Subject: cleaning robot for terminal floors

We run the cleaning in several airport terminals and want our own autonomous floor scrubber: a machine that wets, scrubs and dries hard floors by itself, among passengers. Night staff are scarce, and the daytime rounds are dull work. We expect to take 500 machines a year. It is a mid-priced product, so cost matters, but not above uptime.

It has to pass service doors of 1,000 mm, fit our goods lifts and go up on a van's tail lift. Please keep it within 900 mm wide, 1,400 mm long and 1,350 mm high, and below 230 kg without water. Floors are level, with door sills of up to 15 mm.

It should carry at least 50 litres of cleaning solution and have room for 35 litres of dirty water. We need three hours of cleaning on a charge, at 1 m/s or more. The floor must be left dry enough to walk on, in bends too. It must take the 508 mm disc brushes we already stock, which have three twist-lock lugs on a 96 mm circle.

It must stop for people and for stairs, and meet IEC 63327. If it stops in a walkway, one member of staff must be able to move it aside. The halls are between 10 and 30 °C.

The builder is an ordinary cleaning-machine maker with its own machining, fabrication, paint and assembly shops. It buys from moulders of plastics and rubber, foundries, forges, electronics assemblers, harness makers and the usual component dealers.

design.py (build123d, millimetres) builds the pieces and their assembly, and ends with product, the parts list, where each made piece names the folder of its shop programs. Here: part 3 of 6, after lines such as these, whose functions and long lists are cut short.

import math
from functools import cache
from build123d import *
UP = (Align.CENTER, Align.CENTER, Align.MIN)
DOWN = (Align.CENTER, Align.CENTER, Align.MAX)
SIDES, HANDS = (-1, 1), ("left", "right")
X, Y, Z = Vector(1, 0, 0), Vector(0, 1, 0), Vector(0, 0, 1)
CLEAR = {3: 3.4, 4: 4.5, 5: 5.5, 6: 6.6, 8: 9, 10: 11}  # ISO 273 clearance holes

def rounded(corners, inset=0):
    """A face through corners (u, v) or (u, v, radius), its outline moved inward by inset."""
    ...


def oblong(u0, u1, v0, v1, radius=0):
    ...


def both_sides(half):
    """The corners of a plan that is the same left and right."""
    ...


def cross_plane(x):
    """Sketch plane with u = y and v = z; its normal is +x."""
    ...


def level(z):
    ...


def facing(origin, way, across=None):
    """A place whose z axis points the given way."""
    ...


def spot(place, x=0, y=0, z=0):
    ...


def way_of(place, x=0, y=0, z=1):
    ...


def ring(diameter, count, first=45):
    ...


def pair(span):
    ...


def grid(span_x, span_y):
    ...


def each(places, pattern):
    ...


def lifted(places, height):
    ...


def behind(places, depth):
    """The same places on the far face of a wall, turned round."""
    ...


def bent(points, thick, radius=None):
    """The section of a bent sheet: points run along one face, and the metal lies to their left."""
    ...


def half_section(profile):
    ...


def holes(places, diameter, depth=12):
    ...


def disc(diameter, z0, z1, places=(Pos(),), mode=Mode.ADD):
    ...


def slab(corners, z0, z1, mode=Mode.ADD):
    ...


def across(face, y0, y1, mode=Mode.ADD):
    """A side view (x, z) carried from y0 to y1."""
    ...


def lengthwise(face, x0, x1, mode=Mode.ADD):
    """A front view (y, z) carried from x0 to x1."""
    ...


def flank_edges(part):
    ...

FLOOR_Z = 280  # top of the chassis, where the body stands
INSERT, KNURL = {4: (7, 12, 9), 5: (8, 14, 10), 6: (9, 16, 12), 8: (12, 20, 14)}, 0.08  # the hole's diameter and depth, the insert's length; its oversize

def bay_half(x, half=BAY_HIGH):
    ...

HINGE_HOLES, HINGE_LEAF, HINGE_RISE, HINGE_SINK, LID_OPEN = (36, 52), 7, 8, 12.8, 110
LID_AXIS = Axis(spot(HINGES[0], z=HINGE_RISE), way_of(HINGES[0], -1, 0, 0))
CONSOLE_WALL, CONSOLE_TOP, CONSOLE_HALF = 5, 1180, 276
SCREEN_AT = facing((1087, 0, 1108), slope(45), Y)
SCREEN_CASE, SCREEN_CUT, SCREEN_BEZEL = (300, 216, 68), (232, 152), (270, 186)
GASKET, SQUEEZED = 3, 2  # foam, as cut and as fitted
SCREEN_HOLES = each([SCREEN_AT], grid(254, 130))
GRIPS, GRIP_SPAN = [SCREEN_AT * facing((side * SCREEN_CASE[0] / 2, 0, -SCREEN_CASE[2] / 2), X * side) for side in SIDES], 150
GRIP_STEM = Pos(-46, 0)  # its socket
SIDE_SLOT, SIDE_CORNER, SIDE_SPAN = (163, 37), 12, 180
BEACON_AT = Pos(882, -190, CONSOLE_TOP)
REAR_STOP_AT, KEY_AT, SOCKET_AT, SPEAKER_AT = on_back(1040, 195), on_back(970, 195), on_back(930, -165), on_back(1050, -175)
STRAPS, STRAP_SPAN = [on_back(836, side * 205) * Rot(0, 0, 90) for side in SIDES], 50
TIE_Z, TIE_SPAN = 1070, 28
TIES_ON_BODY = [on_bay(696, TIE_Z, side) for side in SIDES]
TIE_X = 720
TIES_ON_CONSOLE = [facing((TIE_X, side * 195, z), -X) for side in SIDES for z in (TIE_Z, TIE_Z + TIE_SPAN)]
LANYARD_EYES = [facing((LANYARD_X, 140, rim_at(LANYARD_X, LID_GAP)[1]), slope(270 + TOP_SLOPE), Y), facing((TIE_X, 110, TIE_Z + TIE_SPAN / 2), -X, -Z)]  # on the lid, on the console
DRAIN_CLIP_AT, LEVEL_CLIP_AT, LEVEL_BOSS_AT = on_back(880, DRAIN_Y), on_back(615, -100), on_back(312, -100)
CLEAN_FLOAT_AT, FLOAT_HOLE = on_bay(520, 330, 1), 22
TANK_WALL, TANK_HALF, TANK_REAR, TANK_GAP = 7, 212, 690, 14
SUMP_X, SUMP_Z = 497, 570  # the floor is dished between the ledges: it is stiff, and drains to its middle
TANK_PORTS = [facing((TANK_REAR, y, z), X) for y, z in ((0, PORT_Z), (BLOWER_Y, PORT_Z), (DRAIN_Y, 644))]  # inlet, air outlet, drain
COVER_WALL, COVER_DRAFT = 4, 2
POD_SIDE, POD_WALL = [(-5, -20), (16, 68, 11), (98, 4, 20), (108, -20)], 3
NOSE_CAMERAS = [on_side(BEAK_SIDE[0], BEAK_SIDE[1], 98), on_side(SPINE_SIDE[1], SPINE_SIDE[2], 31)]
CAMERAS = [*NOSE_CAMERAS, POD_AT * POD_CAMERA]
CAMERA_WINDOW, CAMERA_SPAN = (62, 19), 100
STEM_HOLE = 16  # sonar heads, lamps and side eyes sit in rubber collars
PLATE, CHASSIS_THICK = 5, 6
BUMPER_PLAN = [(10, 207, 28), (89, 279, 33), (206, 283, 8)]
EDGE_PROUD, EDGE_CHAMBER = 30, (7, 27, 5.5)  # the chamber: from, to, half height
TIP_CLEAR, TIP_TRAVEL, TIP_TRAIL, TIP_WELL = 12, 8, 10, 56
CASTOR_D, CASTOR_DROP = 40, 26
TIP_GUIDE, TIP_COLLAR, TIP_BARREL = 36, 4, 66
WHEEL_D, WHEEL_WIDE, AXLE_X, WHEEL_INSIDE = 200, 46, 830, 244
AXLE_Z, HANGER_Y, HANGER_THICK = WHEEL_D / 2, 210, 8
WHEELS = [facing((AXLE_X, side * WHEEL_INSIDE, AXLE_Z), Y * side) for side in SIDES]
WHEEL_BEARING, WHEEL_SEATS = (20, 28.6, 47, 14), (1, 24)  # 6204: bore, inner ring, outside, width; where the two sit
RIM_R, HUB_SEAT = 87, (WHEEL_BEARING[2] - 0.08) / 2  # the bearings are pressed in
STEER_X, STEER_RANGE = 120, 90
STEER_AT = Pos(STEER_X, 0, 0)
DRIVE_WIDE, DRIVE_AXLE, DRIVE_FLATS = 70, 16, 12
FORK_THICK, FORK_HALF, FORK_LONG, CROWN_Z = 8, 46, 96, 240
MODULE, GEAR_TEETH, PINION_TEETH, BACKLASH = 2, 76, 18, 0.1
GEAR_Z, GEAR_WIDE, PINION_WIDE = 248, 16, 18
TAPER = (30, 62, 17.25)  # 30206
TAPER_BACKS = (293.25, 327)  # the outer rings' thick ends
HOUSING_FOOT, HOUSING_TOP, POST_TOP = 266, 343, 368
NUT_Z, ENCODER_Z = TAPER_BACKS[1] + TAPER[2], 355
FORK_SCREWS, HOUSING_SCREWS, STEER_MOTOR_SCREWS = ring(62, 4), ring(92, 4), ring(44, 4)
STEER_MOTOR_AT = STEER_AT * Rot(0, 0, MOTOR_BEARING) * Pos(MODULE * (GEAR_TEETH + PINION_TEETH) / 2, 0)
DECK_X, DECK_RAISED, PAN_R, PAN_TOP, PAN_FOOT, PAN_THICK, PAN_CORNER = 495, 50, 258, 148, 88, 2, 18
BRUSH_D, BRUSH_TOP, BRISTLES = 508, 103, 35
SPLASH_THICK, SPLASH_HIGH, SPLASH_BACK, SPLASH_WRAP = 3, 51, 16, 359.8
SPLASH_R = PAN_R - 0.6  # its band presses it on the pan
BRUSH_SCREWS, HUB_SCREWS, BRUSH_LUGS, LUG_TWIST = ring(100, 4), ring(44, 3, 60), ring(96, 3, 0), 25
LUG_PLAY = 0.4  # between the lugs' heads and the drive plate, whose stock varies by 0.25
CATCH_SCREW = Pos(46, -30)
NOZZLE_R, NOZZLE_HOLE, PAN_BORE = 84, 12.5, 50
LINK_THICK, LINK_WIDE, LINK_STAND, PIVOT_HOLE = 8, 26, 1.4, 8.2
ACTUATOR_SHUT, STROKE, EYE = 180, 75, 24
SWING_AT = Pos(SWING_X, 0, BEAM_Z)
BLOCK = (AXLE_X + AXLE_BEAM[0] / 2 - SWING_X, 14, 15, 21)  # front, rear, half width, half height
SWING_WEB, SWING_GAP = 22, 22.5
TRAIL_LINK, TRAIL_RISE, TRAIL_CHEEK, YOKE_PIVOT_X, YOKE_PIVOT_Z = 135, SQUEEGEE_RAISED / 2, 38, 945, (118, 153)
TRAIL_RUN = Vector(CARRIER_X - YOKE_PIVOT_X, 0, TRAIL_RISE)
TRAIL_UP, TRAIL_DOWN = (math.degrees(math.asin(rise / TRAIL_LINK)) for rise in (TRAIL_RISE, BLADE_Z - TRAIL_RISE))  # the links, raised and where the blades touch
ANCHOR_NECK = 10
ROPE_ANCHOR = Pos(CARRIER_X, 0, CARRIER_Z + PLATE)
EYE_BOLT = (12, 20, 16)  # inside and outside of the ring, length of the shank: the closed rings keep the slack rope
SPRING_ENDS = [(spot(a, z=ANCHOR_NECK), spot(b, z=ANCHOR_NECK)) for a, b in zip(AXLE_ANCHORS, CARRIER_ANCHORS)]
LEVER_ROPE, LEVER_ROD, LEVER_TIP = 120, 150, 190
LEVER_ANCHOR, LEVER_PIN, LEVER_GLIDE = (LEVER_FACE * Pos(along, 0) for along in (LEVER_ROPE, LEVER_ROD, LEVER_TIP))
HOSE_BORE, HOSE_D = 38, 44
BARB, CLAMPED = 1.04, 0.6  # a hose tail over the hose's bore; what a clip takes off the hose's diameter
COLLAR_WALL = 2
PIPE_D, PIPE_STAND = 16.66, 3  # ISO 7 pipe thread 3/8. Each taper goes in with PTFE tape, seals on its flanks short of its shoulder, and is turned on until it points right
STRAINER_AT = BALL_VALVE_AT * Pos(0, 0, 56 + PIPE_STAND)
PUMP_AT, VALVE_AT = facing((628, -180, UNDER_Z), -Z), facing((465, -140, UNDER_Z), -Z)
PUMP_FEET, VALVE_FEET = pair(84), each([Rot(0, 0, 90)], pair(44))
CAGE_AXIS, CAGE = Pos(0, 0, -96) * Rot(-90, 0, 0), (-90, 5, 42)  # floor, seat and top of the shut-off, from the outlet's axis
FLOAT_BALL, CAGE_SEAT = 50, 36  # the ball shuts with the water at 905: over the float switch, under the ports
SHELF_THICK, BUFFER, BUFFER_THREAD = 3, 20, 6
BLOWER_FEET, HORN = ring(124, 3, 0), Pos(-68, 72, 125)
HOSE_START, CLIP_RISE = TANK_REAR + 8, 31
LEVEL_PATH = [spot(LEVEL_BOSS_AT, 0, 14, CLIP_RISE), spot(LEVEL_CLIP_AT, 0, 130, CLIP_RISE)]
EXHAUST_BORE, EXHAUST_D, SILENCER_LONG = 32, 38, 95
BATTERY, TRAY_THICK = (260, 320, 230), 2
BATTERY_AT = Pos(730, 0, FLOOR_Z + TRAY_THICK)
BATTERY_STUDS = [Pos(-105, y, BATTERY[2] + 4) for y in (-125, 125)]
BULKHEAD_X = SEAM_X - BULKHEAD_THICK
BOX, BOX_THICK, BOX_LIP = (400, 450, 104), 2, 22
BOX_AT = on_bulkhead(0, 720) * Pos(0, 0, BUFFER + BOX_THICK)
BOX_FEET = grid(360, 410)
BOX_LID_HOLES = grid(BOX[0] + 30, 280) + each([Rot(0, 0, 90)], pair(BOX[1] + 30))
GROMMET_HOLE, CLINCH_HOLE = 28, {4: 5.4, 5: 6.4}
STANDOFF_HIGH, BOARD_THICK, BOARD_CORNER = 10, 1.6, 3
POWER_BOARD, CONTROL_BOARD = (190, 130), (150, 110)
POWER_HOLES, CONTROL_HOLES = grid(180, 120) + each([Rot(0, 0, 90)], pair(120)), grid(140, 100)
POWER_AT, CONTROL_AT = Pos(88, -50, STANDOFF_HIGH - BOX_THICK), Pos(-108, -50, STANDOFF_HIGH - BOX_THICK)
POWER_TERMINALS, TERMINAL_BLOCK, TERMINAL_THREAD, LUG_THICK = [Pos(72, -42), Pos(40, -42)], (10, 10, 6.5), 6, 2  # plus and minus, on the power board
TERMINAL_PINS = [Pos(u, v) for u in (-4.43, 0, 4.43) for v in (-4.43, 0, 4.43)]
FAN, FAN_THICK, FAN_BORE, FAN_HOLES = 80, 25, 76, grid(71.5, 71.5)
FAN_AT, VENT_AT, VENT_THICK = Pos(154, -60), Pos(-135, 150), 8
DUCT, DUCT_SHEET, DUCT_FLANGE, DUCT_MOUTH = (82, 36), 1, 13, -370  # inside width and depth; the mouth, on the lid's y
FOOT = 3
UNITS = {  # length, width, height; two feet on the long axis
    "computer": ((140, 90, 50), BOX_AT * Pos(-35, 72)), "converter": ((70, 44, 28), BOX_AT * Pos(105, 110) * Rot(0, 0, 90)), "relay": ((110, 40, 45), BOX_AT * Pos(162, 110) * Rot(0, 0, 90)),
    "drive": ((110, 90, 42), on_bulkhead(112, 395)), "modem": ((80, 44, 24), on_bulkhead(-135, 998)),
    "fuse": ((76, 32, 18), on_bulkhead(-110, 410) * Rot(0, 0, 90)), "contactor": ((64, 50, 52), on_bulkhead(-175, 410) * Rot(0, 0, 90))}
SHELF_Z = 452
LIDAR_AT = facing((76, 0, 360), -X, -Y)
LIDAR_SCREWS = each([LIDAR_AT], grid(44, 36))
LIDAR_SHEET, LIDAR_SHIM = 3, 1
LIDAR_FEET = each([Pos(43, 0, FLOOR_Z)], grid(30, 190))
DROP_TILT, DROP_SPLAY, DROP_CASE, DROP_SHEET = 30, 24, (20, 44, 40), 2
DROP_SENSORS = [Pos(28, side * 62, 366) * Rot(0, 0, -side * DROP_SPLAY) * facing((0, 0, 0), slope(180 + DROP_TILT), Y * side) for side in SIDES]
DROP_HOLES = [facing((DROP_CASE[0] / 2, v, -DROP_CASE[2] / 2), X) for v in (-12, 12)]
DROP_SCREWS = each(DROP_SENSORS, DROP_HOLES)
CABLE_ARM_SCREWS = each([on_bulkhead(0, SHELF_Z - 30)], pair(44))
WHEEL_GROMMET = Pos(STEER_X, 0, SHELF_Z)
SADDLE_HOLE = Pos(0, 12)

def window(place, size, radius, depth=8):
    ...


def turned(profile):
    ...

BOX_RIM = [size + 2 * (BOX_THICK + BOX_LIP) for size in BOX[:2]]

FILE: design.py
def make_screen_gasket():
    with BuildPart() as gasket:
        with BuildSketch():
            RectangleRounded(*SCREEN_BEZEL, 8)
            RectangleRounded(*SCREEN_CUT, 6, mode=Mode.SUBTRACT)
        extrude(amount=GASKET)
        holes(each([SCREEN_AT.inverse()], SCREEN_HOLES), 7.5)
    return gasket.part


def make_box_lid():
    """Its tongue is the back of the air duct."""
    x, half = FAN_AT.position.X, DUCT[0] / 2 + DUCT_SHEET + DUCT_FLANGE
    with BuildPart() as lid:
        with BuildSketch():
            RectangleRounded(*BOX_RIM, 13)
        extrude(amount=BOX_THICK)
        slab(oblong(x - half, x + half, DUCT_MOUTH, 0, 3), 0, BOX_THICK)
        holes(BOX_LID_HOLES, 5)
        holes([FAN_AT, VENT_AT], FAN_BORE)
        holes(each([FAN_AT, VENT_AT], FAN_HOLES), CLINCH_HOLE[4])
    return lid.part


def make_air_duct():
    """A hat section, spot-welded on the lid; a flap closes it above the fan."""
    wall, deep, top = DUCT[0] / 2, DUCT[1], FAN / 2 + 2
    half = [(wall + DUCT_SHEET + DUCT_FLANGE, 0), (wall, 0), (wall, deep)]
    with BuildPart() as duct:
        across(bent([(-x, z) for x, z in half] + half[::-1], DUCT_SHEET), DUCT_MOUTH - FAN_AT.position.Y, top)
        lengthwise(bent([(0, deep), (top + 1.5, deep), (top + 1.5, 0.3)], DUCT_SHEET), 1.5 - wall, wall - 1.5)
    return duct.part


def bare_board(size, places):
    with BuildPart() as board:
        with BuildSketch():
            RectangleRounded(*size, BOARD_CORNER)
        extrude(amount=BOARD_THICK)
        holes(places, 3.2)
    return board.part


def make_power_board():
    with BuildPart() as board:
        add(bare_board(POWER_BOARD, POWER_HOLES))
        holes(each(POWER_TERMINALS, TERMINAL_PINS), 1.85)
    return board.part


def make_control_board():
    return bare_board(CONTROL_BOARD, CONTROL_HOLES)


def make_lidar_arm():
    """Its leg stands in the quarter that the scanner doesn't see."""
    back, foot = LIDAR_AT.position.X + LIDAR_SHEET, FLOOR_Z + LIDAR_SHIM
    with BuildPart() as arm:
        across(bent([(40, foot), (back, foot), (back, 390)], LIDAR_SHEET), -30, 30)
        slab(oblong(19, 67, -105, 105, 5), foot, foot + LIDAR_SHEET)
        holes(LIDAR_SCREWS + LIDAR_FEET, CLEAR[5])
    return arm.part


def make_cable_arm():
    """It holds the wheel's wires over the hollow steering post."""
    with BuildPart() as arm:
        across(bent([(BULKHEAD_X, SHELF_Z - 45), (BULKHEAD_X, SHELF_Z), (STEER_X - 24, SHELF_Z)], PLATE, 7), -34, 34)
        holes(CABLE_ARM_SCREWS, CLEAR[5])
        holes([WHEEL_GROMMET], GROMMET_HOLE)
    return arm.part


def make_sensor_bracket():
    """A stirrup behind the lidar arm, above the steering housing; its splayed legs carry the drop sensors."""
    back, seat = LIDAR_AT.position.X + LIDAR_SHEET, spot(DROP_SENSORS[1], DROP_CASE[0] / 2)
    splay, foot = math.tan(math.radians(DROP_SPLAY)), HOUSING_TOP + 9
    half = [(x, seat.Y - (x - seat.X) * splay) for x in (34, back)]
    with BuildPart() as bracket:
        extrude(level(foot) * bent(half + [(x, -y) for x, y in half[::-1]], DROP_SHEET), 394 - foot, dir=Z)
        for side in SIDES:  # room for the plugs
            slab([(44, side * 29), (90, side * 29), (90, side * 80), (44 + 51 * splay, side * 80)], 384, 400, Mode.SUBTRACT)
        holes(LIDAR_SCREWS[1::2], CLEAR[5])
        holes(DROP_SCREWS, CLEAR[4], 4)
    return bracket.part


def make_camera_bracket():
    half = [(CAMERA_SPAN / 2 + 8, 0), (37, 0), (37, -22)]
    with BuildPart() as bracket:
        across(bent(half + [(-x, z) for x, z in half[::-1]], 2), -8, 8)
        holes(pair(CAMERA_SPAN), CLINCH_HOLE[4])
        holes(lifted(pair(45), -22), CLEAR[3])
        window(Pos(0, 0, -22), (15, 8), 1.5)
    return bracket.part


def make_console_strap():
    with BuildPart() as strap:
        with BuildSketch():
            RectangleRounded(STRAP_SPAN + 22, 30, 6)
        extrude(amount=3)
        holes(pair(STRAP_SPAN), 7)
    return strap.part


TIE_CORNERS = [facing((TIE_X, side * bay_half(TIE_X), TIE_Z + TIE_SPAN / 2), Z * side) for side in SIDES]


def make_console_angle():
    """It is screwed to the console on the bench. Its lower slot drops over a stud in the bay's wall; the upper one serves on the other side."""
    stud = (TIE_CORNERS[1].inverse() * TIES_ON_BODY[1]).position.X
    with BuildPart() as angle:
        extrude(bent([(0, -38), (0, -0.5), (-40, bay_half(TIE_X - 40) - bay_half(TIE_X) - 0.5)], 3, 4), TIE_SPAN / 2 + 12, both=True)
        holes(each([TIE_CORNERS[1].inverse()], TIES_ON_CONSOLE[2:]), 7, 5)
        for side in SIDES:
            half = [(4.2, TIE_SPAN / 2 - 6, 4), (4.2, TIE_SPAN / 2 + 9), (7, TIE_SPAN / 2 + 13)]
            across(rounded([(stud + way * c[0], side * c[1], *c[2:]) for way in SIDES for c in half[::way]]), -6, 3, Mode.SUBTRACT)
    return angle.part


# ---------------------------------------------------------------- standard parts
CAP_HEAD = {3: (5.5, 2.5), 4: (7, 3), 5: (8.5, 4), 6: (10, 5), 8: (13, 6), 10: (16, 8)}  # ISO 4762: head, key
BUTTON_HEAD = {4: (7.6, 2.2, 2.5), 5: (9.5, 2.75, 3), 6: (10.5, 3.3, 4), 8: (14, 4.4, 5)}  # ISO 7380: head, height, key
PITCH = {3: 0.5, 4: 0.7, 5: 0.8, 6: 1, 8: 1.25, 10: 1.5, 12: 1.5, 16: 1.5, PIPE_D: 1.337, 22: 1.5, 30: 1.5, 32: 1.5, 62: 3}


def hexagon(flats, z0, z1, mode=Mode.ADD):
    slab([tuple(p.position)[:2] for p in ring(flats / math.cos(math.pi / 6), 6, 0)], z0, z1, mode)


@cache
def cap_screw(size, long):
    head, key = CAP_HEAD[size]
    with BuildPart() as screw:
        revolve(half_section([(0, -long), (size / 2, -long, 0.5), (size / 2, 0), (head / 2, 0), (head / 2, size, 0.4), (0, size)]), Axis.Z)
        hexagon(key, 0.45 * size, size, Mode.SUBTRACT)
    return screw.part


@cache
def button_screw(size, long):
    head, high, key = BUTTON_HEAD[size]
    with BuildPart() as screw:
        revolve(Plane.XZ * rounded([(0, -long), (size / 2 - 0.5, -long), (size / 2, 0.5 - long), (size / 2, 0), (head / 2, 0), (head / 2, 0.15 * high), (0.41 * head, 0.72 * high, high),
                                    (0.6 * key, high), (0, high)]), Axis.Z)
        hexagon(key, 0.3 * high, high, Mode.SUBTRACT)
    return screw.part


def hex_screw(size, long, flats, high):
    with BuildPart() as screw:
        revolve(half_section([(0, -long), (size / 2, -long, 0.5), (size / 2, 0), (0, 0)]), Axis.Z)
        hexagon(flats, 0, high)
    return screw.part


@cache
def shoulder_screw(long):
    """ISO 7379, 10 mm, M8; the shoulder's end is z = 0."""
    with BuildPart() as screw:
        revolve(half_section([(0, -13), (4, -13, 0.6), (4, 0), (4.99, 0), (4.99, long), (8, long), (8, long + 7, 0.6), (0, long + 7)]), Axis.Z)
        hexagon(5, long + 3, long + 7, Mode.SUBTRACT)
    return screw.part


@cache
def shoulder_stud():
    """8 x 4.5, M6, with a low head; the shoulder's end is z = 0."""
    with BuildPart() as screw:
        revolve(half_section([(0, -11), (3, -11, 0.5), (3, 0), (3.99, 0), (3.99, 4.5), (6.5, 4.5), (6.5, 7.5, 0.5), (0, 7.5)]), Axis.Z)
        hexagon(4, 5, 7.5, Mode.SUBTRACT)
    return screw.part


SUNK_HEAD = 13.44  # ISO 10642, M6


def sunk_screw(long):
    with BuildPart() as screw:
        revolve(half_section([(0, -long), (3, -long, 0.5), (3, 3 - SUNK_HEAD / 2), (SUNK_HEAD / 2, 0), (0, 0)]), Axis.Z)
        hexagon(4, -2.5, 0, Mode.SUBTRACT)
    return screw.part


def set_screw(size):
    with BuildPart() as screw:
        disc(size, -8, 0)
        hexagon(size / 2, -3, 0, Mode.SUBTRACT)
    return screw.part


@cache
def nut(size, flats, high):
    with BuildPart() as piece:
        hexagon(flats, 0, high)
        holes([Pos()], size, 20)
    return piece.part


@cache
def sleeve(bore, outside, z0, z1):
    return turned(oblong(bore / 2, outside / 2, z0, z1))


@cache
def flanged(bore, outside, long, flange, thick):
    """A bush whose flange lies from z = 0 to thick, and whose body runs down."""
    return turned([(bore / 2, -long), (outside / 2, -long), (outside / 2, 0), (flange / 2, 0), (flange / 2, thick), (bore / 2, thick)])


@cache
def insert(size):
    knurl, long = (INSERT[size][0] + KNURL) / 2, INSERT[size][2]  # its knurl stands 0.4 over the hole; it is drawn plain, at its mean size
    return turned([(size / 2, -long), (knurl, -long, 0.6), (knurl, 0), (size / 2, 0)])


def pivot_bush():
    """Oversize in its reamed 12 mm hole; the bore is the one that it has once pressed in."""
    return flanged(10.05, 12.06, LINK_THICK, 18, 1)


def collar(hole, wall):
    """A rubber sleeve with a flange before the wall and a bead behind it."""
    r, bore = hole / 2 + 0.2, hole / 2 - COLLAR_WALL
    return turned([(bore, -wall - 2.8), (r - 0.5, -wall - 2.8), (r + 1, -wall - 0.3), (r, -wall - 0.3), (r, 0), (r + 2.3, 0), (r + 2.3, 1), (bore, 1)])


def collar_stem(hole, long, barb=9):
    """The section of the stem that spreads such a collar, with a barb behind it."""
    r = hole / 2 - COLLAR_WALL + 0.3
    return [(r, -long, 1), (r, -barb - 2), (r + 0.5, -barb), (r, -barb), (r, 1)]


def grommet(bore, sheet):
    r = GROMMET_HOLE / 2
    return turned([(bore / 2, -sheet - 3), (r + 1.5, -sheet - 3, 1), (r + 1.5, -sheet), (r, -sheet), (r, 0), (r + 3, 0), (r + 3, 3, 1), (bore / 2, 3)])


def taper_cup():
    return turned([(24.7, 0), (31, 0, 0.6), (31, 14), (28.1, 14)])


def taper_cone():
    return turned([(15, 1.25), (25, 1.25), (28.07, 14), (22, 15), (22, TAPER[2]), (15, TAPER[2], 0.6)])


def slotted_nut():
    with BuildPart() as piece:
        add(sleeve(30, 45, 0, 7))
        with Locations(*ring(45, 4)):
            Box(4, 5, 20, mode=Mode.SUBTRACT)
    return piece.part


def parallel_key():
    with BuildPart() as key:
        with BuildSketch(cross_plane(6.5)):
            with Locations((0, -29)):
                SlotOverall(25, 6, rotation=90)
        extrude(amount=6)
    return key.part


def tie_mount():
    with BuildPart() as mount:
        Box(19, 19, 2, align=UP)
        Box(11, 8, 6, align=UP)
        slab(oblong(-3, 3, -5, 5), 2, 4, Mode.SUBTRACT)
    return mount.part


def tie_saddle():
    with BuildPart() as saddle:
        slab(oblong(-6, 6, -4, SADDLE_HOLE.position.Y + 6, 2), 0, FOOT)
        Box(11, 8, 6, align=UP)
        slab(oblong(-3, 3, -5, 5), FOOT, 4.5, Mode.SUBTRACT)
        holes([SADDLE_HOLE], CLEAR[5])
    return saddle.part


def anchor():
    with BuildPart() as post:
        revolve(half_section([(0, -5), (2.5, -5, 0.3), (2.5, 0), (4.5, 0), (4.5, ANCHOR_NECK - 2), (2.5, ANCHOR_NECK - 2), (2.5, ANCHOR_NECK + 2), (4.5, ANCHOR_NECK + 2),
                         (4.5, ANCHOR_NECK + 4, 0.5), (0, ANCHOR_NECK + 4)]), Axis.Z)
        hexagon(10, 0, 5)
    return post.part


def eye_bolt():
    inside, outside, long = EYE_BOLT
    with BuildPart() as bolt:
        disc(5, -long, 0)
        disc(inside, 0, 2.5)
        with Locations((0, 0, outside / 2)):
            Torus((outside + inside) / 4, (outside - inside) / 4, rotation=(90, 0, 0))
    return bolt.part


def extension_spring():
    """From anchor to anchor along x, with a loop at each end."""
    long, loop, wire = (SPRING_ENDS[0][1] - SPRING_ENDS[0][0]).length, 6, 1.4
    shift = loop - wire / 2 - 2.55
    with BuildPart() as spring:
        with Locations((shift, 0), (long - shift, 0)):
            Torus(loop, wire / 2, rotation=(0, 0, 90))
        disc(wire - 0.2, shift + loop, long - shift - loop, [Rot(0, 90, 0)])
        disc(2 * loop + wire, 70, long - 45, [Rot(0, 90, 0)])
        disc(2 * loop - wire, 70 + wire, long - 45 - wire, [Rot(0, 90, 0)], Mode.SUBTRACT)
    return spring.part


def star_knob():
    with BuildPart() as knob:
        disc(40, 13, 26)
        holes(ring(46, 7), 13, 30)
        disc(14, 0, 13)
        disc(8, -16, 0)
    return knob.part


def adjustable_link():
    with BuildPart() as bar:
        disc(24, 0, 9.6, [Pos(), Pos(TRAIL_LINK, 0)])
        along = [Pos(0, 0, 4.8) * Rot(0, 90, 0)]
        disc(8, 8, TRAIL_LINK - 8, along)
        disc(14, 38, TRAIL_LINK - 38, along)
        holes([Pos(), Pos(TRAIL_LINK, 0)], 10.04)
    return bar.part


CASTOR_AXLE = Pos(0, 0, -CASTOR_DROP) * Rot(90, 0, 0)
TIP_AXLE = Pos(-TIP_TRAIL, 0) * CASTOR_AXLE


def castor_fork():
    with BuildPart() as fork:
        lengthwise(bent([(12, -33), (12, 0), (-12, 0), (-12, -33)], 2), -11, 11)
        disc(10, 0, 25)
        disc(6, -13, 13, [CASTOR_AXLE])
    return fork.part


def swivel_fork():
    """Its stem turns and slides in the barrel, and hangs there by its head."""
    with BuildPart() as fork:
        lengthwise(bent([(12.5, -33), (12.5, 0), (-12.5, 0), (-12.5, -33)], 2.5), -20, 11)
        across(rounded([(11, 1), (-11, 1), (-TIP_TRAIL - 9, -33, 6), (-TIP_TRAIL + 7, -33, 6), (11, -7, 4)]), -13, 13, Mode.INTERSECT)
        disc(10, 0, TIP_TRAVEL + TIP_GUIDE)
        disc(12, TIP_TRAVEL + TIP_GUIDE, TIP_TRAVEL + TIP_GUIDE + 2)
        disc(6, -13.5, 13.5, [TIP_AXLE])
    return fork.part


def spring_barrel():
    """The spring over the stem's head is inside the unit, and is left out"""
    with BuildPart() as barrel:
        revolve(half_section([(0, 0), (8, 0), (8, TIP_BARREL, 1), (0, TIP_BARREL)]), Axis.Z)
        hexagon(22, 0, TIP_COLLAR)
        disc(10.08, 0, TIP_GUIDE, mode=Mode.SUBTRACT)
        disc(12.2, TIP_GUIDE, TIP_BARREL - 2, mode=Mode.SUBTRACT)
    return barrel.part


def castor_wheel():
    with BuildPart() as wheel:
        revolve(Plane.XZ * rounded([(3.05, -9.7), (8, -9.7), (9, -6), (14, -6), (15, -8), (CASTOR_D / 2, -8, 3), (CASTOR_D / 2, 8, 3), (15, 8), (14, 6), (9, 6), (8, 9.7), (3.05, 9.7)]), Axis.Z)
    return wheel.part


def hinge_leaf(side):
    """The pin lies along x; the leaf toward +y has the longer barrel."""
    pin = [Pos(0, 0, HINGE_RISE) * Rot(0, 90, 0)]
    x0, x1 = (-30, 7.2) if side > 0 else (7.4, 30)
    with BuildPart() as leaf:
        slab(oblong(-30, 30, side * 8.3, side * 36, 3), 0, HINGE_LEAF)
        slab(oblong(x0, x1, side * 1, side * 13), 0, HINGE_LEAF)
        disc(2 * HINGE_RISE - 0.1, x0, x1, pin)
        disc(8 if side > 0 else 8.04, -20, 28 if side > 0 else 28.2, pin, Mode.ADD if side > 0 else Mode.SUBTRACT)
        with Locations(*lifted(grid(*HINGE_HOLES), HINGE_LEAF)):
            CounterSinkHole(3.2, HINGE_SINK / 2, counter_sink_angle=90)
    return leaf.part


def lid_lanyard():
    """A cord with two spring hooks. It hangs in a loop behind the tank, and is taut when the lid is wide open. The hooks are drawn as eyes"""
    lid, console = LANYARD_EYES
    taut = (Vector(Vertex(lid.position).rotate(LID_AXIS, LID_OPEN)) - console.position).length
    knee, end, bend = spot(lid, 26, 0, 2), spot(console, 13, 0, 2), 8
    foot = (39 + knee.Z + end.Z + math.hypot(knee.X - end.X, knee.Y - end.Y) - 3 * bend * (2 - math.pi / 2) - taut) / 2
    with BuildPart() as lanyard:
        with BuildLine() as path:
            FilletPolyline(spot(lid, 13, 0, 2), knee, (knee.X, knee.Y, foot), (end.X, end.Y, foot), end, radius=bend)
        with BuildSketch(Plane(facing(spot(lid, 13, 0, 2), way_of(lid, 1, 0, 0)))):
            Circle(1.5)
        sweep(path=path.wire())
        disc(14, 0, 2, LANYARD_EYES)
        disc(3.8, 6, 15, each(LANYARD_EYES, [Pos(0, 0, 2) * Rot(0, 90, 0)]))
        holes(LANYARD_EYES, 8.2, 3)
    return lanyard.part


def brush_catch():
    """A leaf on the drive plate, whose nose drops behind the head of one lug."""
    with BuildPart() as leaf:
        lengthwise(bent([(-38, 0), (-22, 0), (-13, 4.1), (8, 4.1), (10.4, 1.7), (14, 5.3)], 0.8, 0.6), CATCH_SCREW.position.X - 7, CATCH_SCREW.position.X + 7)
        holes([CATCH_SCREW], 4.2)
    return leaf.part


@cache
def rubber_buffer():
    return turned([(0, BUFFER_THREAD), (3, BUFFER_THREAD), (3, 0), (10, 0), (10, BUFFER), (3, BUFFER), (3, BUFFER - BUFFER_THREAD), (0, BUFFER - BUFFER_THREAD)])


def bow_grip():
    """A drive handle: a hand round it closes its tape switch, and a strain gauge reads the push or pull."""
    half, stem = GRIP_SPAN / 2, turned([(0, -20), *collar_stem(STEM_HOLE, 20), (0, 1)])
    with BuildPart() as grip:
        across(rounded([(-half - 12, 0), (-half - 8, 48, 26), (half + 8, 48, 26), (half + 12, 0), (half - 14, 0), (half - 16, 32, 12), (16 - half, 32, 12), (14 - half, 0)]), -11, 11)
        fillet([e for e in flank_edges(grip.part) if (e @ 0.5).Z > 1], 4)
        slab(oblong(-half, GRIP_STEM.position.X + 11, -10, 10, 8), 1, 6)
        with Locations(GRIP_STEM):
            add(stem)
        holes(pair(GRIP_SPAN), CLEAR[6])
        disc(11, 6, 60, pair(GRIP_SPAN), Mode.SUBTRACT)
    return grip.part


def hub_cap():
    ribs = [point for z in (39, 41.2) for point in ((23, z), (HUB_SEAT + 0.3, z + 1.4), (23, z + 1.4))]
    return turned([(21.8, 39), *ribs, (23, 44), (26, 44), (25, 46), (12, 48.5), (0, 49), (0, 47.6), (12, 47.1), (21.8, 45)])


# ---------------------------------------------------------------- bought drives
def drive_motor():
    with BuildPart() as motor:
        disc(DRIVE_AXLE, -66, 66)
        Box(DRIVE_FLATS, 20, 140, mode=Mode.INTERSECT)
        disc(25, -FORK_HALF, FORK_HALF)
        disc(150, -28, 28)
    return motor.part


def release_lever():
    """The brake's hand release, for a machine without any power. Pressed down, it stays past centre; its switch then opens RELEASE_1 and _2, and the drive gives no torque."""
    with BuildPart() as lever:
        slab([(-17, -17, 16), (20, -17, 10), (40, -7, 20), (90, -7, 6), (90, 7, 6), (40, 7, 20), (20, 17, 10), (-17, 17, 16)], -44, -40)
        disc(12, -62, -44, [Pos(83, 0)])
        holes([Pos()], 25, 50)
    return lever.part


def drive_hub():
    with BuildPart() as hub:
        revolve(half_section([(12.55, -38), (32, -38), (40, -33), (84, -33), (84, 33), (40, 33), (32, 38), (12.55, 38), (12.55, 28.2), (76, 28.2), (76, -28.2), (12.55, -28.2)]), Axis.Z)
        disc(8, -35, 35, ring(150, 8))
    return hub.part


def drive_tyre():
    with BuildPart() as tyre:
        revolve(Plane.XZ * rounded([(84, -DRIVE_WIDE / 2), (WHEEL_D / 2, -DRIVE_WIDE / 2, 12), (WHEEL_D / 2, DRIVE_WIDE / 2, 12), (84, DRIVE_WIDE / 2)]), Axis.Z)
    return tyre.part


def steering_motor():
    with BuildPart() as motor:
        revolve(half_section([(6.05, -4), (16, -4), (16, 0), (28, 0, 0.5), (28, 61.5, 0.5), (26, 61.5), (26, 153.5, 1.5), (0, 153.5), (0, 10), (6.05, 10)]), Axis.Z)
        holes(STEER_MOTOR_SCREWS, 5, 10)
    return motor.part


def steering_shaft():
    with BuildPart() as shaft:
        disc(11.98, -32, 10)
        slab(oblong(5, 8, -6, 6), -32, -7, Mode.SUBTRACT)
    return shaft.part


RING_SCREW = facing((20.5, 0, 5), X)


def encoder_ring():
    with BuildPart() as piece:
        add(sleeve(25, 54, 0, 10))
        disc(5, -10, 10, [RING_SCREW], Mode.SUBTRACT)
    return piece.part


def encoder_reader():
    with BuildPart() as reader:
        slab(oblong(-18, 18, -8, 8, 2), 0, 14.5)
        holes(pair(24), 3, 7)
    return reader.part


def brush_motor():
    with BuildPart() as motor:
        revolve(half_section([(12.55, -5), (24, -5, 0.5), (24, 0), (62.5, 0, 1), (62.5, 72, 6), (55, 72), (55, 210), (57, 210), (57, 238, 8), (0, 238), (0, 30), (12.55, 30)]), Axis.Z)
        holes(BRUSH_SCREWS, 8, 16)
        slab(oblong(-12, 12, -12, 12, 2), 238, 246)
    return motor.part


def brush_shaft():
    with BuildPart() as shaft:
        revolve(half_section([(4, -44.5), (9.99, -44.5, 0.8), (9.99, -13), (12.5, -13), (12.5, 30), (0, 30), (0, -26), (4, -26)]), Axis.Z)
        add(parallel_key(), mode=Mode.SUBTRACT)
    return shaft.part


def brush_back():
    with BuildPart() as back:
        thick = BRUSH_TOP - DECK_RAISED - BRISTLES
        revolve(half_section([(32, -thick), (BRUSH_D / 2 - 6, -thick), (BRUSH_D / 2 - 6, 0, 4), (NOZZLE_R + 12, 0), (NOZZLE_R + 12, -9), (NOZZLE_R - 12, -9), (NOZZLE_R - 12, 0), (32, 0)]), Axis.Z)
        holes(ring(2 * NOZZLE_R, 12, 0), 14, 30)
        disc(10, 0, PLATE + LUG_PLAY, BRUSH_LUGS)
        disc(16, PLATE + LUG_PLAY, PLATE + 4, BRUSH_LUGS)
    return back.part


def bristles():
    return turned([(102, 0), (BRUSH_D / 2, 0), (BRUSH_D / 2 - 10, BRISTLES), (106, BRISTLES)])


def strip_brush():
    """A soft back with a row of fine bristles, which lie over on the floor and leave the deck's weight to the brush. They are drawn as one wall"""
    root, out = SPLASH_HIGH - SPLASH_BACK, SPLASH_R + SPLASH_THICK
    section = [(out + 1, 0), (out + 2.5, 0), (out - 0.5, root), (out, root), (out, SPLASH_HIGH), (SPLASH_R, SPLASH_HIGH), (SPLASH_R, root), (out - 2, root)]
    with BuildPart() as skirt:
        revolve(Rot(0, 0, -SPLASH_WRAP / 2) * half_section(section), Axis.Z, SPLASH_WRAP)
    return skirt.part


def clamp_band(bore, wide):
    with BuildPart() as band:
        add(sleeve(bore, bore + 2, 0, wide))
        slab(oblong(bore / 2 + 0.5, bore / 2 + 10, -10, 10, 3), 0, wide)
    return band.part


EYE_AXIS = Rot(90, 0, 0)


@cache
def actuator_housing():
    """The rear pin is the origin and lies along y; the rod points to +z."""
    with BuildPart() as housing:
        slab(oblong(-60, 22, -21, 21, 20), 16, 46)
        across(rounded([(-12, -12, 11), (12, -12, 11), (12, 17), (-12, 17)]), -EYE / 2, EYE / 2)
        disc(34, 46, ACTUATOR_SHUT - 22)
        disc(36, 46, 112, [Pos(-38, 0)])
        disc(EYE + 0.2, 48, ACTUATOR_SHUT, mode=Mode.SUBTRACT)
        holes([EYE_AXIS], 10.1, 14)
    return housing.part


@cache
def actuator_rod():
    with BuildPart() as rod:
        disc(EYE, 48, ACTUATOR_SHUT - 11)
        across(rounded(oblong(-13, 13, ACTUATOR_SHUT - 12, ACTUATOR_SHUT + 12, 0.5)), -EYE / 2, EYE / 2)
        holes([Pos(0, 0, ACTUATOR_SHUT) * EYE_AXIS], 10.1, 14)
    return rod.part


# ---------------------------------------------------------------- bought plumbing
def hose(points, bore, outside, radius):
    with BuildPart() as tube:
        with BuildLine() as path:
            FilletPolyline(*points, radius=radius) if radius else Line(*points)
        with BuildSketch(Plane(facing(points[0], Vector(points[1]) - Vector(points[0])))):
            Circle(outside / 2)
            Circle(bore / 2, mode=Mode.SUBTRACT)
        sweep(path=path.wire())
    return tube.part


def hose_end(points):
    return [facing(points[-1], Vector(points[-1]) - Vector(points[-2]))]


def hose_plug(bore):
    return turned([(0, -18), (BARB * bore / 2, -18, 1), (BARB * bore / 2, 0), (bore / 2 + 5, 0), (bore / 2 + 5, 12, 2), (0, 12)])


def hose_coupling():
    grip = (HOSE_D - CLAMPED) / 2
    return turned([(grip, -24), (25, -24, 1), (25, 20, 1), (HOSE_BORE / 2, 20), (HOSE_BORE / 2, 0), (grip, 0)])


def hose_clip(outside):
    with BuildPart() as clip:
        slab(oblong(-10, 10, -9, 9), 0, CLIP_RISE)
        disc(outside + 6, -9, 9, [Pos(0, 0, CLIP_RISE) * EYE_AXIS])
        holes([Pos(0, 0, CLIP_RISE) * EYE_AXIS], outside)
        slab(oblong(-0.42 * outside, 0.42 * outside, -10, 10), CLIP_RISE, 70, Mode.SUBTRACT)
        disc(11, 4, CLIP_RISE, mode=Mode.SUBTRACT)
        holes([Pos()], CLEAR[5])
    return clip.part


def elbow(stem, deep, collar, rise, tail, long):
    """A hose tail that points to +y, on a stem that runs down."""
    with BuildPart() as fitting:
        out = [Pos(0, 0, rise) * Rot(-90, 0, 0)]
        disc(stem, -deep, 0)
        slab(oblong(-collar / 2, collar / 2, -collar / 2, collar / 2, 2), 0, rise + collar / 2)
        disc(BARB * tail, 0, long, out)
        disc(tail - 3, -deep, rise + tail / 2, mode=Mode.SUBTRACT)
        disc(tail - 3.5, 0, long, out, Mode.SUBTRACT)
    return fitting.part


def ball_valve():
    with BuildPart() as valve:
        disc(PIPE_D, -13, 0)
        hexagon(24, 0, 56)
        disc(31, 14, 42)
        disc(10, 0, 24, [Pos(0, 0, 36) * Rot(0, 90, 0)])
        slab(oblong(24, 30, -6, 6), 22, 52)
        holes([Pos()], 10, 60)
        disc(PIPE_D, 43, 56, mode=Mode.SUBTRACT)
    return valve.part


def strainer():
    with BuildPart() as bowl:
        out = [Pos(0, 0, 12) * Rot(0, -90, 0)]
        revolve(half_section([(5, -13), (PIPE_D / 2, -13), (PIPE_D / 2, 0), (23, 0, 2), (23, 24), (20, 24), (19, 62, 5), (0, 62), (0, 58), (15, 58), (16, 5), (5, 5)]), Axis.Z)
        disc(BARB * 10, 18, 38, out)
        disc(7, 0, 38, out, Mode.SUBTRACT)
    return bowl.part


PUMP_PORTS, VALVE_PORTS = Pos(0, -40, 34) * Rot(0, 90, 0), Pos(0, 0, 34) * Rot(0, 90, 0)


def pump():
    with BuildPart() as unit:
        slab(oblong(-50, 50, -22, 22, 5), 0, FOOT)
        disc(60, -65, 20, [Pos(0, 0, 32) * EYE_AXIS])
        across(rounded(oblong(-32, 32, 2, 66, 12)), -58, -20)
        disc(BARB * 10, -46, 46, [PUMP_PORTS])
        holes([PUMP_PORTS], 7, 50)
        holes(PUMP_FEET, CLEAR[5])
    return unit.part


def solenoid_valve():
    with BuildPart() as unit:
        slab(oblong(-14, 14, -29, 29, 4), 0, FOOT)
        slab(oblong(-18, 18, -14, 14, 4), 0, 46)
        disc(28, 46, 74)
        disc(BARB * 10, -32, 32, [VALVE_PORTS])
        holes([VALVE_PORTS], 7, 40)
        holes(VALVE_FEET, CLEAR[5])
    return unit.part


def blower():
    with BuildPart() as unit:
        for foot in BLOWER_FEET:
            extrude(foot * rounded(oblong(-50, 10, -11, 11, 8)), FOOT, dir=Z)
        revolve(half_section([(0, 0), (45, 0), (45, 100), (60, 108), (72.5, 108), (72.5, 190, 10), (19.3, 190), (19.3, 226), (0, 226)]), Axis.Z)
        extrude(facing(HORN.position, Z, HORN.position) * rounded(oblong(-50, 21, -21, 21, 20)), 42, dir=Z)
        disc(32, 150, 230, mode=Mode.SUBTRACT)
        disc(135, 128, 165, mode=Mode.SUBTRACT)
        extrude(facing(spot(HORN, z=5), Z, HORN.position) * rounded(oblong(-50, 17, -17, 17, 16)), 32, dir=Z, mode=Mode.SUBTRACT)
        holes([HORN], 32, 8)
        holes(BLOWER_FEET, CLEAR[6])
    return unit.part


def silencer():
    tail = BARB * EXHAUST_BORE / 2
    return turned([(14, -SILENCER_LONG - 24), (tail, -SILENCER_LONG - 24, 1), (tail, -SILENCER_LONG), (24, -SILENCER_LONG, 3), (24, 0, 3), (16, 0), (16, 12), (14, 12)])


def slit_socket(deep):
    """The bore that slips over a tank spigot's inner end, slit so that a clip can close it; drawn closed."""
    disc(HOSE_BORE - 0.08, -deep, 0, mode=Mode.SUBTRACT)
    slab(oblong(-1, 1, -30, 30), -24, 0, Mode.SUBTRACT)


def drain_elbow():
    """It reaches to 12 mm above the sump's floor, so that the lowered hose siphons the tank empty."""
    long, reach = TANK_REAR - SUMP_X - 6, TANK_PORTS[2].position.Z - SUMP_Z - TANK_WALL - 12
    down = [Pos(0, 0, -long) * Rot(90, 0, 0)]
    with BuildPart() as bend:
        disc(HOSE_D - CLAMPED, -long, -12)
        disc(48, -24, reach, down)
        disc(42, -21, reach, down, Mode.SUBTRACT)
        slit_socket(long)
    return bend.part


def float_cage():
    """Its socket lies along z, on the spigot's inner end; +y is up. Air enters the open cage, rises through the seat into the head, and comes down to the socket."""
    floor, seat, head = CAGE
    with BuildPart() as cage:
        disc(HOSE_D - CLAMPED, -36, -12)
        slab(oblong(-24, 24, -24, head, 3), -60, -33)
        slab(oblong(-24, 24, seat, head, 3), CAGE_AXIS.position.Z, -60)
        disc(66, floor - 3, head + 2, [CAGE_AXIS])
        slab(oblong(-21, 21, -21, head - 3), -57, -36, Mode.SUBTRACT)
        slab(oblong(-21, 21, seat + 3, head - 3), CAGE_AXIS.position.Z, -57, Mode.SUBTRACT)
        for diameter, low, high in ((60, floor, seat), (60, seat + 3, head - 3), (CAGE_SEAT, floor - 3, seat + 3)):
            disc(diameter, low, high, [CAGE_AXIS], Mode.SUBTRACT)
        slit_socket(40)
        with Locations(*each(lifted([CAGE_AXIS], floor), ring(63, 10))):
            Box(10, 11, seat - floor - 14, align=UP, mode=Mode.SUBTRACT)
    return cage.part


def float_ball():
    with BuildPart() as ball:
        Sphere(FLOAT_BALL / 2)
    return ball.part


def filler_cap():
    with BuildPart() as cap:
        revolve(half_section([(31, 24), (42, 24, 1.5), (41, 96, 4), (0, 96), (0, 78), (31, 78)]), Axis.Z)
        disc(8, 34, 100, ring(88, 14), Mode.SUBTRACT)
    return cap.part


def float_switch():
    return turned([(0, -58), (8.5, -58, 2), (8.5, -24), (4, -24), (4, -16), *collar_stem(FLOAT_HOLE, 16, 10), (15, 1), (15, 4), (7, 4), (7, 14), (0, 14)])


# ---------------------------------------------------------------- bought sensors and electrics
def oval_head(eyes):
    with BuildPart() as head:
        slab(oblong(-22, 22, -11, 11, 10.5), 1, 4)
        fillet(head.edges().group_by(Axis.Z)[-1], 1.5)
        revolve(half_section([(0, -20), *collar_stem(STEM_HOLE, 20), (0, 1)]), Axis.Z)
        if eyes:
            holes(lifted(pair(21), 4), 14, 1.5)
    return head.part


def safety_edge():
    plan, (near, far, half) = both_sides(BUMPER_PLAN), EDGE_CHAMBER
    with BuildPart() as chamber:
        for proud, mode in ((far, Mode.ADD), (near, Mode.SUBTRACT)):
            extrude(level(2) * rounded(plan, -proud), half, both=True, mode=mode)
        fillet(chamber.edges().group_by(Axis.Z)[0] + chamber.edges().group_by(Axis.Z)[-1], 4)
    with BuildPart() as edge:
        extrude(level(-6) * rounded(plan, -EDGE_PROUD), 16, dir=Z)
        fillet(edge.edges().group_by(Axis.Z)[0] + edge.edges().group_by(Axis.Z)[-1], 7)
        add(chamber.part, mode=Mode.SUBTRACT)
        slab(plan, 0, PLATE, Mode.SUBTRACT)
        for lip, way in ((5, -Z), (1.5, Z)):
            extrude(rounded(plan, lip), 20, dir=way, mode=Mode.SUBTRACT)
        split(bisect_by=cross_plane(BUMPER_PLAN[-1][0] - BUMPER_PLAN[-1][2] - 2), keep=Keep.BOTTOM)
    return edge.part


def lidar():
    """Its back is z = 0; it hangs with its window down, at -y."""
    with BuildPart() as unit:
        across(rounded(oblong(-30, 30, 0, 60, 3)), -30, 30)
        disc(52, 30, 60, [Pos(0, 0, 30) * EYE_AXIS])
        holes(grid(44, 36), 5, 8)
    return unit.part


def depth_camera():
    with BuildPart() as camera:
        slab(oblong(-34, 34, -11.5, 11.5, 5), -22, 0)
        slab(oblong(-30.5, 30.5, -9, 9, 6), 0, 3)
        holes(lifted([*pair(40), Pos()], 3), 10, 1)
        holes(lifted(pair(45), -22), 3, 6)
    return camera.part


def side_slot(grow):
    long, wide = (size / 2 + grow for size in SIDE_SLOT)
    return oblong(-long, long, -wide, wide, SIDE_CORNER + grow)


def side_camera():
    with BuildPart() as camera:
        slab(oblong(-SIDE_SPAN / 2 - 6, SIDE_SPAN / 2 + 6, -8, 8, 5), -8, 0)
        slab(side_slot(0.3 - COLLAR_WALL), -28, CONSOLE_WALL)
        holes(lifted([*pair(95), Pos()], CONSOLE_WALL), 16, 1.5)
        holes(pair(SIDE_SPAN), 4)
    return camera.part


def camera_seal():
    """A glazing strip, pushed in between the camera and the routed edge of its slot."""
    with BuildPart() as seal:
        slab(side_slot(0.2), 0.5 - CONSOLE_WALL, 0)
        slab(side_slot(2.5), 0, 1)
        slab(side_slot(-COLLAR_WALL), -CONSOLE_WALL, 1, Mode.SUBTRACT)
    return seal.part


def side_eye():
    return turned([(0, -26), *collar_stem(STEM_HOLE, 26), (13, 1), (13, 3, 1), (6, 3), (4, 5), (0, 5)])

def drop_sensor():
    wide, high, deep = DROP_CASE
    with BuildPart() as sensor:
        slab(oblong(-wide / 2, wide / 2, -high / 2, high / 2, 3), -deep, 0)
        window(Pos(), (12, 22), 3, 1)
        holes(DROP_HOLES, 4, 8)
    return sensor.part


def light_strip():
    with BuildPart() as strip:
        slab(oblong(-9, 9, -132, 132, 8), 0, 4)
        fillet(strip.edges().group_by(Axis.Z)[-1], 2)
        disc(10, -8, 0)
    return strip.part


def touch_screen():
    """Four feet under its bezel stand on the inserts, and set the gasket's squeeze."""
    wide, high, feet = SCREEN_BEZEL[0] / 2, SCREEN_BEZEL[1] / 2, each([SCREEN_AT.inverse()], SCREEN_HOLES)
    with BuildPart() as screen:
        slab(oblong(-wide, wide, -high, high, 8), SQUEEZED, SQUEEZED + 4)
        slab(oblong(-108, 108, -68, 68, 2), SQUEEZED + 3, SQUEEZED + 4, Mode.SUBTRACT)
        slab(oblong(1 - SCREEN_CUT[0] / 2, SCREEN_CUT[0] / 2 - 1, 1 - SCREEN_CUT[1] / 2, SCREEN_CUT[1] / 2 - 1, 6), -22, SQUEEZED)
        disc(7, 0, SQUEEZED, feet)
        holes(feet, CLEAR[4])
    return screen.part


def panel_unit(front):
    """A device with an M22 barrel for a panel hole; front is its section before the panel."""
    return turned([(0, -32), (10, -32), (10, -16), (11, -16), (11, 0), *front])


def stop_head():
    with BuildPart() as head:
        revolve(Plane.XZ * rounded([(0, 10), (9, 10), (9, 15), (20, 15, 1.5), (20, 32, 9), (0, 32)]), Axis.Z)
    return head.part


def beacon_lens():
    with BuildPart() as lens:
        revolve(Plane.XZ * rounded([(0, 10), (33, 10, 2), (31, 43, 10), (0, 43)]), Axis.Z)
    return lens.part


def key_switch():
    with BuildPart() as switch:
        add(panel_unit([(15, 0), (15, 9, 1.5), (0, 9)]))
        lengthwise(rounded([(-4, 8), (4, 8), (4, 16), (11, 18, 3), (11, 36, 6), (-11, 36, 6), (-11, 18, 3), (-4, 16)]), -1, 1)
    return switch.part


def loudspeaker():
    with BuildPart() as speaker:
        add(panel_unit([(28, 0), (28, 14, 3), (0, 14)]))
        holes(lifted(ring(34, 10) + ring(16, 5), 14), 4, 2)
    return speaker.part


def box_fan():
    """Frame, motor and struts; the blades are left out"""
    with BuildPart() as fan:
        slab(oblong(-FAN / 2, FAN / 2, -FAN / 2, FAN / 2, 4), 0, FAN_THICK)
        holes([Pos()], FAN_BORE, FAN_THICK)
        disc(34, 2, FAN_THICK)
        with Locations(*lifted(ring(0, 4)[:2], FAN_THICK)):
            Box(FAN, 4, 3, align=DOWN)
        holes(FAN_HOLES, CLEAR[4], FAN_THICK)
    return fan.part


def vent_filter():
    """The mat behind its slats is left out"""
    with BuildPart() as vent:
        slab(oblong(-FAN / 2 - 3, FAN / 2 + 3, -FAN / 2 - 3, FAN / 2 + 3, 6), 0, VENT_THICK)
        holes([Pos()], FAN_BORE)
        with Locations((0, 0, VENT_THICK)):
            with GridLocations(0, 8, 1, 9):
                Box(FAN, 1.5, 2, align=DOWN)
        holes(FAN_HOLES, CLEAR[4])
    return vent.part


def filter_pad():
    with BuildPart() as foam:
        slab(oblong(-DUCT[0] / 2 - 0.4, DUCT[0] / 2 + 0.4, 0, 12), 0, DUCT[1] + 0.4)
    return foam.part


def power_terminal():
    with BuildPart() as terminal:
        Box(*TERMINAL_BLOCK, align=UP)
        holes([Pos(0, 0, TERMINAL_BLOCK[2])], 5, TERMINAL_THREAD)
        with Locations(*TERMINAL_PINS):
            Box(1.1, 1.1, 2.5, align=DOWN)
    return terminal.part


def battery():
    with BuildPart() as pack:
        Box(*BATTERY, align=UP)
        fillet(pack.edges(), 5)
        disc(20, -5, 0, BATTERY_STUDS)
        disc(8, 0, 14, BATTERY_STUDS)
    return pack.part


SOCKETS = {  # the mouths of the units' sockets, each on its unit
    "computer": {**{f"usb{k}": facing((x, 47, 30), Y) for k, x in enumerate((-32, -8, 16, 44))}, "screen": facing((-72, 22, 34), -X), "lan": facing((-72, -22, 34), -X),
                 "can": Pos(-40, -32, 52), "power": Pos(55, -32, 52)},
    "converter": {"in": Pos(-22, 0, 30), "out": Pos(22, 0, 30)},
    "relay": {name: Pos(x, 0, 47) * Rot(0, 0, 90) for name, x in (("coil", -44), ("rear", -22), ("edge", 0), ("control", 22), ("front", 44))},
    "drive": {"supply": Pos(-25, 25, 44), "can": Pos(10, 25, 44), "safe": Pos(5, -5, 44), "phases": Pos(38, -22, 44), "signals": Pos(38, 15, 44),
              "encoder": Pos(38, 33, 44)},
    "modem": {"usb": Pos(-22, 0, 26)}, "contactor": {"coil": Pos(0, 18, 54)}, "fuse": {}}
STUD_SPAN = 40


def cased_unit(name):
    long, wide, high = UNITS[name][0]
    with BuildPart() as unit:
        slab(oblong(-long / 2 - 13, long / 2 + 13, -8, 8, 4), 0, FOOT)
        slab(oblong(-long / 2, long / 2, -wide / 2, wide / 2, 4), 0, high)
        holes(pair(long + 14), CLEAR[4])
        for mouth in SOCKETS[name].values():
            with Locations(mouth):
                Box(18, 11, 4, align=DOWN)
        if name == "computer":
            with Locations((0, 10, high)):
                with GridLocations(8, 0, 16, 1):
                    Box(4, 60, 12, mode=Mode.SUBTRACT)  # cooling fins
        if name in ("fuse", "contactor"):
            disc(8, high, high + 14, pair(STUD_SPAN))
    return unit.part


# ---------------------------------------------------------------- places
HOME = [Pos()]
BEARING_SEATS = [wheel * Pos(0, 0, z) for z in WHEEL_SEATS for wheel in WHEELS]
WHEEL_ENDS = lifted(WHEELS, WHEEL_SEATS[1] + WHEEL_BEARING[3])
TAPER_SEATS = [facing((STEER_X, 0, z), Z * side) for z, side in zip(TAPER_BACKS, SIDES)]
ENCODER_AT = STEER_AT * Pos(0, 0, ENCODER_Z) * Rot(0, 0, 180)
PINION_AXIS = STEER_MOTOR_AT * Rot(0, 0, 180 / PINION_TEETH)
PINION_AT = PINION_AXIS * Pos(0, 0, GEAR_Z - (PINION_WIDE - GEAR_WIDE) / 2)
FORK_LEGS = [facing((STEER_X, side * FORK_HALF, AXLE_Z), Y * side, -X * side) for side in SIDES]
PAN_AT, BRUSH_AT = facing((DECK_X, 0, PAN_TOP), -Z), Pos(DECK_X, 0, BRUSH_TOP)
SWING_PIN = SWING_AT * Pos(0, 0, -SWING_GAP)
SWING_BUSHES = [facing(spot(SWING_AT, z=side * BLOCK[3]), Z * side) for side in SIDES]
SPRINGS = [Plane(a, b - a, (b - a).cross(Y)).location for a, b in SPRING_ENDS]
EYE_BOLTS = [LEVER_ANCHOR * Rot(0, 0, 90), ROPE_ANCHOR]  # each ring stands in line with the rope
ROPE = [spot(place, z=EYE_BOLT[1] / 2) for place in EYE_BOLTS]
ROPE_WAY = (ROPE[1] - ROPE[0]).normalized()
PAID_OUT = ROPE[0] + X * (STROKE * LEVER_ROPE / LEVER_ROD) - (ROPE[1] - TRAIL_RUN)  # the rope's upper end at full stroke, from the centre of its lower end's arc
TRAIL_SWEEP = TRAIL_UP + math.degrees(math.acos((PAID_OUT.length ** 2 + TRAIL_LINK ** 2 - (ROPE[1] - ROPE[0]).length ** 2) / (2 * PAID_OUT.length * TRAIL_LINK))
                                      - math.atan2(PAID_OUT.Z, PAID_OUT.X))
CAMERA_SEATS = lifted(NOSE_CAMERAS, -COVER_WALL) + lifted(CAMERAS[2:], -POD_WALL)
BOX_MOUNTS = lifted(each([BOX_AT], BOX_FEET), -BUFFER - BOX_THICK)
BOX_RIM_AT = BOX_AT * Pos(0, 0, BOX[2])
BOX_LID_AT = BOX_RIM_AT * Pos(0, 0, SQUEEZED)
FAN_SEAT, VENT_SEAT = behind([BOX_LID_AT * FAN_AT], 0), lifted([BOX_LID_AT * VENT_AT], BOX_THICK)
LUG_SEATS = lifted(each([BOX_AT * POWER_AT], POWER_TERMINALS), BOARD_THICK + TERMINAL_BLOCK[2])
BOX_UNITS, WALL_UNITS = ("computer", "converter", "relay"), ("drive", "modem", "fuse", "contactor")
CONSOLE_UNITS = [BEACON_AT, REAR_STOP_AT, KEY_AT, SOCKET_AT, SPEAKER_AT]
TERMINALS = each([BATTERY_AT], BATTERY_STUDS) + [UNITS[name][1] * Pos(0, 0, UNITS[name][0][2]) * stud for name in ("fuse", "contactor") for stud in pair(STUD_SPAN)]
HOSE_CLIPS = [LEVEL_CLIP_AT, DRAIN_CLIP_AT]
FEED_PATH = [spot(STRAINER_AT, -26, 0, 12), spot(STRAINER_AT, -100, 0, 12), spot(PUMP_AT * PUMP_PORTS, z=110), spot(PUMP_AT * PUMP_PORTS, z=34)]
DOSE_PATH = [spot(PUMP_AT * PUMP_PORTS, z=-34), spot(VALVE_AT * VALVE_PORTS, z=20)]
EAR_CLAMPS = [facing(a, b - a) * Pos(0, 0, 2) for a, b in (FEED_PATH[:2], FEED_PATH[:1:-1], DOSE_PATH, DOSE_PATH[::-1], LEVEL_PATH)]


def bushes(pivots):
    return behind(pivots, -LINK_STAND)


def placed(name, shape):
    return [place * shape for place in PLACES[name]]


def copies(*names):
    """Every copy of the pieces named; the name of a copy stands for itself."""
    return [copy for name in names for copy in ([f"{name}-{k + 1}" for k in range(len(PLACES[name]))] if name in PLACES else [name])]


def place_of(copy):
    name, count = copy.rsplit("-", 1)
    return PLACES[name][int(count) - 1]


def xyz(vector):
    return [round(v, 4) + 0.0 for v in Vector(vector)]


def made(folder, material, finish, **more):
    return {"folder": folder, "material": material, "finish": finish, **more}


def bought(name, material=None, finish=None, grams=None, *threads, **more):
    entry = {"bought": name, "material": material, "finish": finish, "grams": grams, "threads": list(threads)}
    return {**{word: value for word, value in entry.items() if value}, **more}


def thread(male, size, z0, z1, places=HOME):
    return [{"male": male, "d": size, "pitch": PITCH[size], "from": xyz(spot(p, z=z0)), "to": xyz(spot(p, z=z1))} for p in places]


def joined(kind, first, second):
    """Joins each copy of the first piece to the second's copies in turn."""
    return [[copy, copies(second)[k % len(copies(second))], kind] for k, copy in enumerate(copies(first))]


def hinge(name, on, moves, place, axis=None, **more):
    return {"name": name, "type": "hinge", "on": on, "moves": moves, "at": xyz(place.position), "axis": xyz(axis or way_of(place)), **more}


def loop(first, second, place):
    return {"between": [first, second], "at": xyz(place.position), "axis": xyz(way_of(place))}


def put(way, travel, *names):
    return {"put": copies(*names), "from": xyz(way), "travel": travel}


def led(path, *names):
    return {"put": copies(*names), "path": [xyz(move) for move in path]}


def fit(*names, travel=30, side=1):
    """Steps for pieces that go in along their own axis, one piece after the other."""
    steps = {}
    for name in names:
        for copy in copies(name):
            steps.setdefault((name, *xyz(way_of(place_of(copy)) * side)), []).append(copy)
    return [put(key[1:], travel, *batch) for key, batch in steps.items()]


def group(name, first, *steps):
    return {"group": name, "steps": [{"put": copies(*first.split(", "))}, *steps]}


# Screws and posts in tapped metal, and the axle nuts, go in with medium thread locker
S235, INOX, ALLOY = "mild steel S235", "stainless steel 304", "aluminium 5052-H32"
GREY, TOUCHED_UP, DARK, BLACK, COATED, PLATED = "#505755 plastic", "#505755 paint", "#2f3332 plastic", "black plastic", "black paint", "zinc steel"
SHOULDER_THREAD = thread(True, 8, 0, -13)
BARREL_THREAD = thread(True, 22, 0, -16)
PIPE_THREAD = thread(True, PIPE_D, 0, -13)
HUB_WHEEL = "geared hub motor wheel 200 x 70, 24 V 400 W, planetary 25:1, with spring brake, hand release with switch, and sin/cos safety encoder"
BRUSH_DRIVE = "brush gear motor 24 V 500 W, planetary 15:1, 200 rpm, sealed, with thrust bearing"
ACTUATOR = "electric linear actuator 24 V, 1000 N, 12 mm/s, stroke 75, self-locking, with end switches, IP66"
BUSH, SHOULDER = "flanged plain bush 10 x 12 x 9, flange 18, plastic", "shoulder screw 10 x %d, M8, ISO 7379, 12.9, zinc flake"
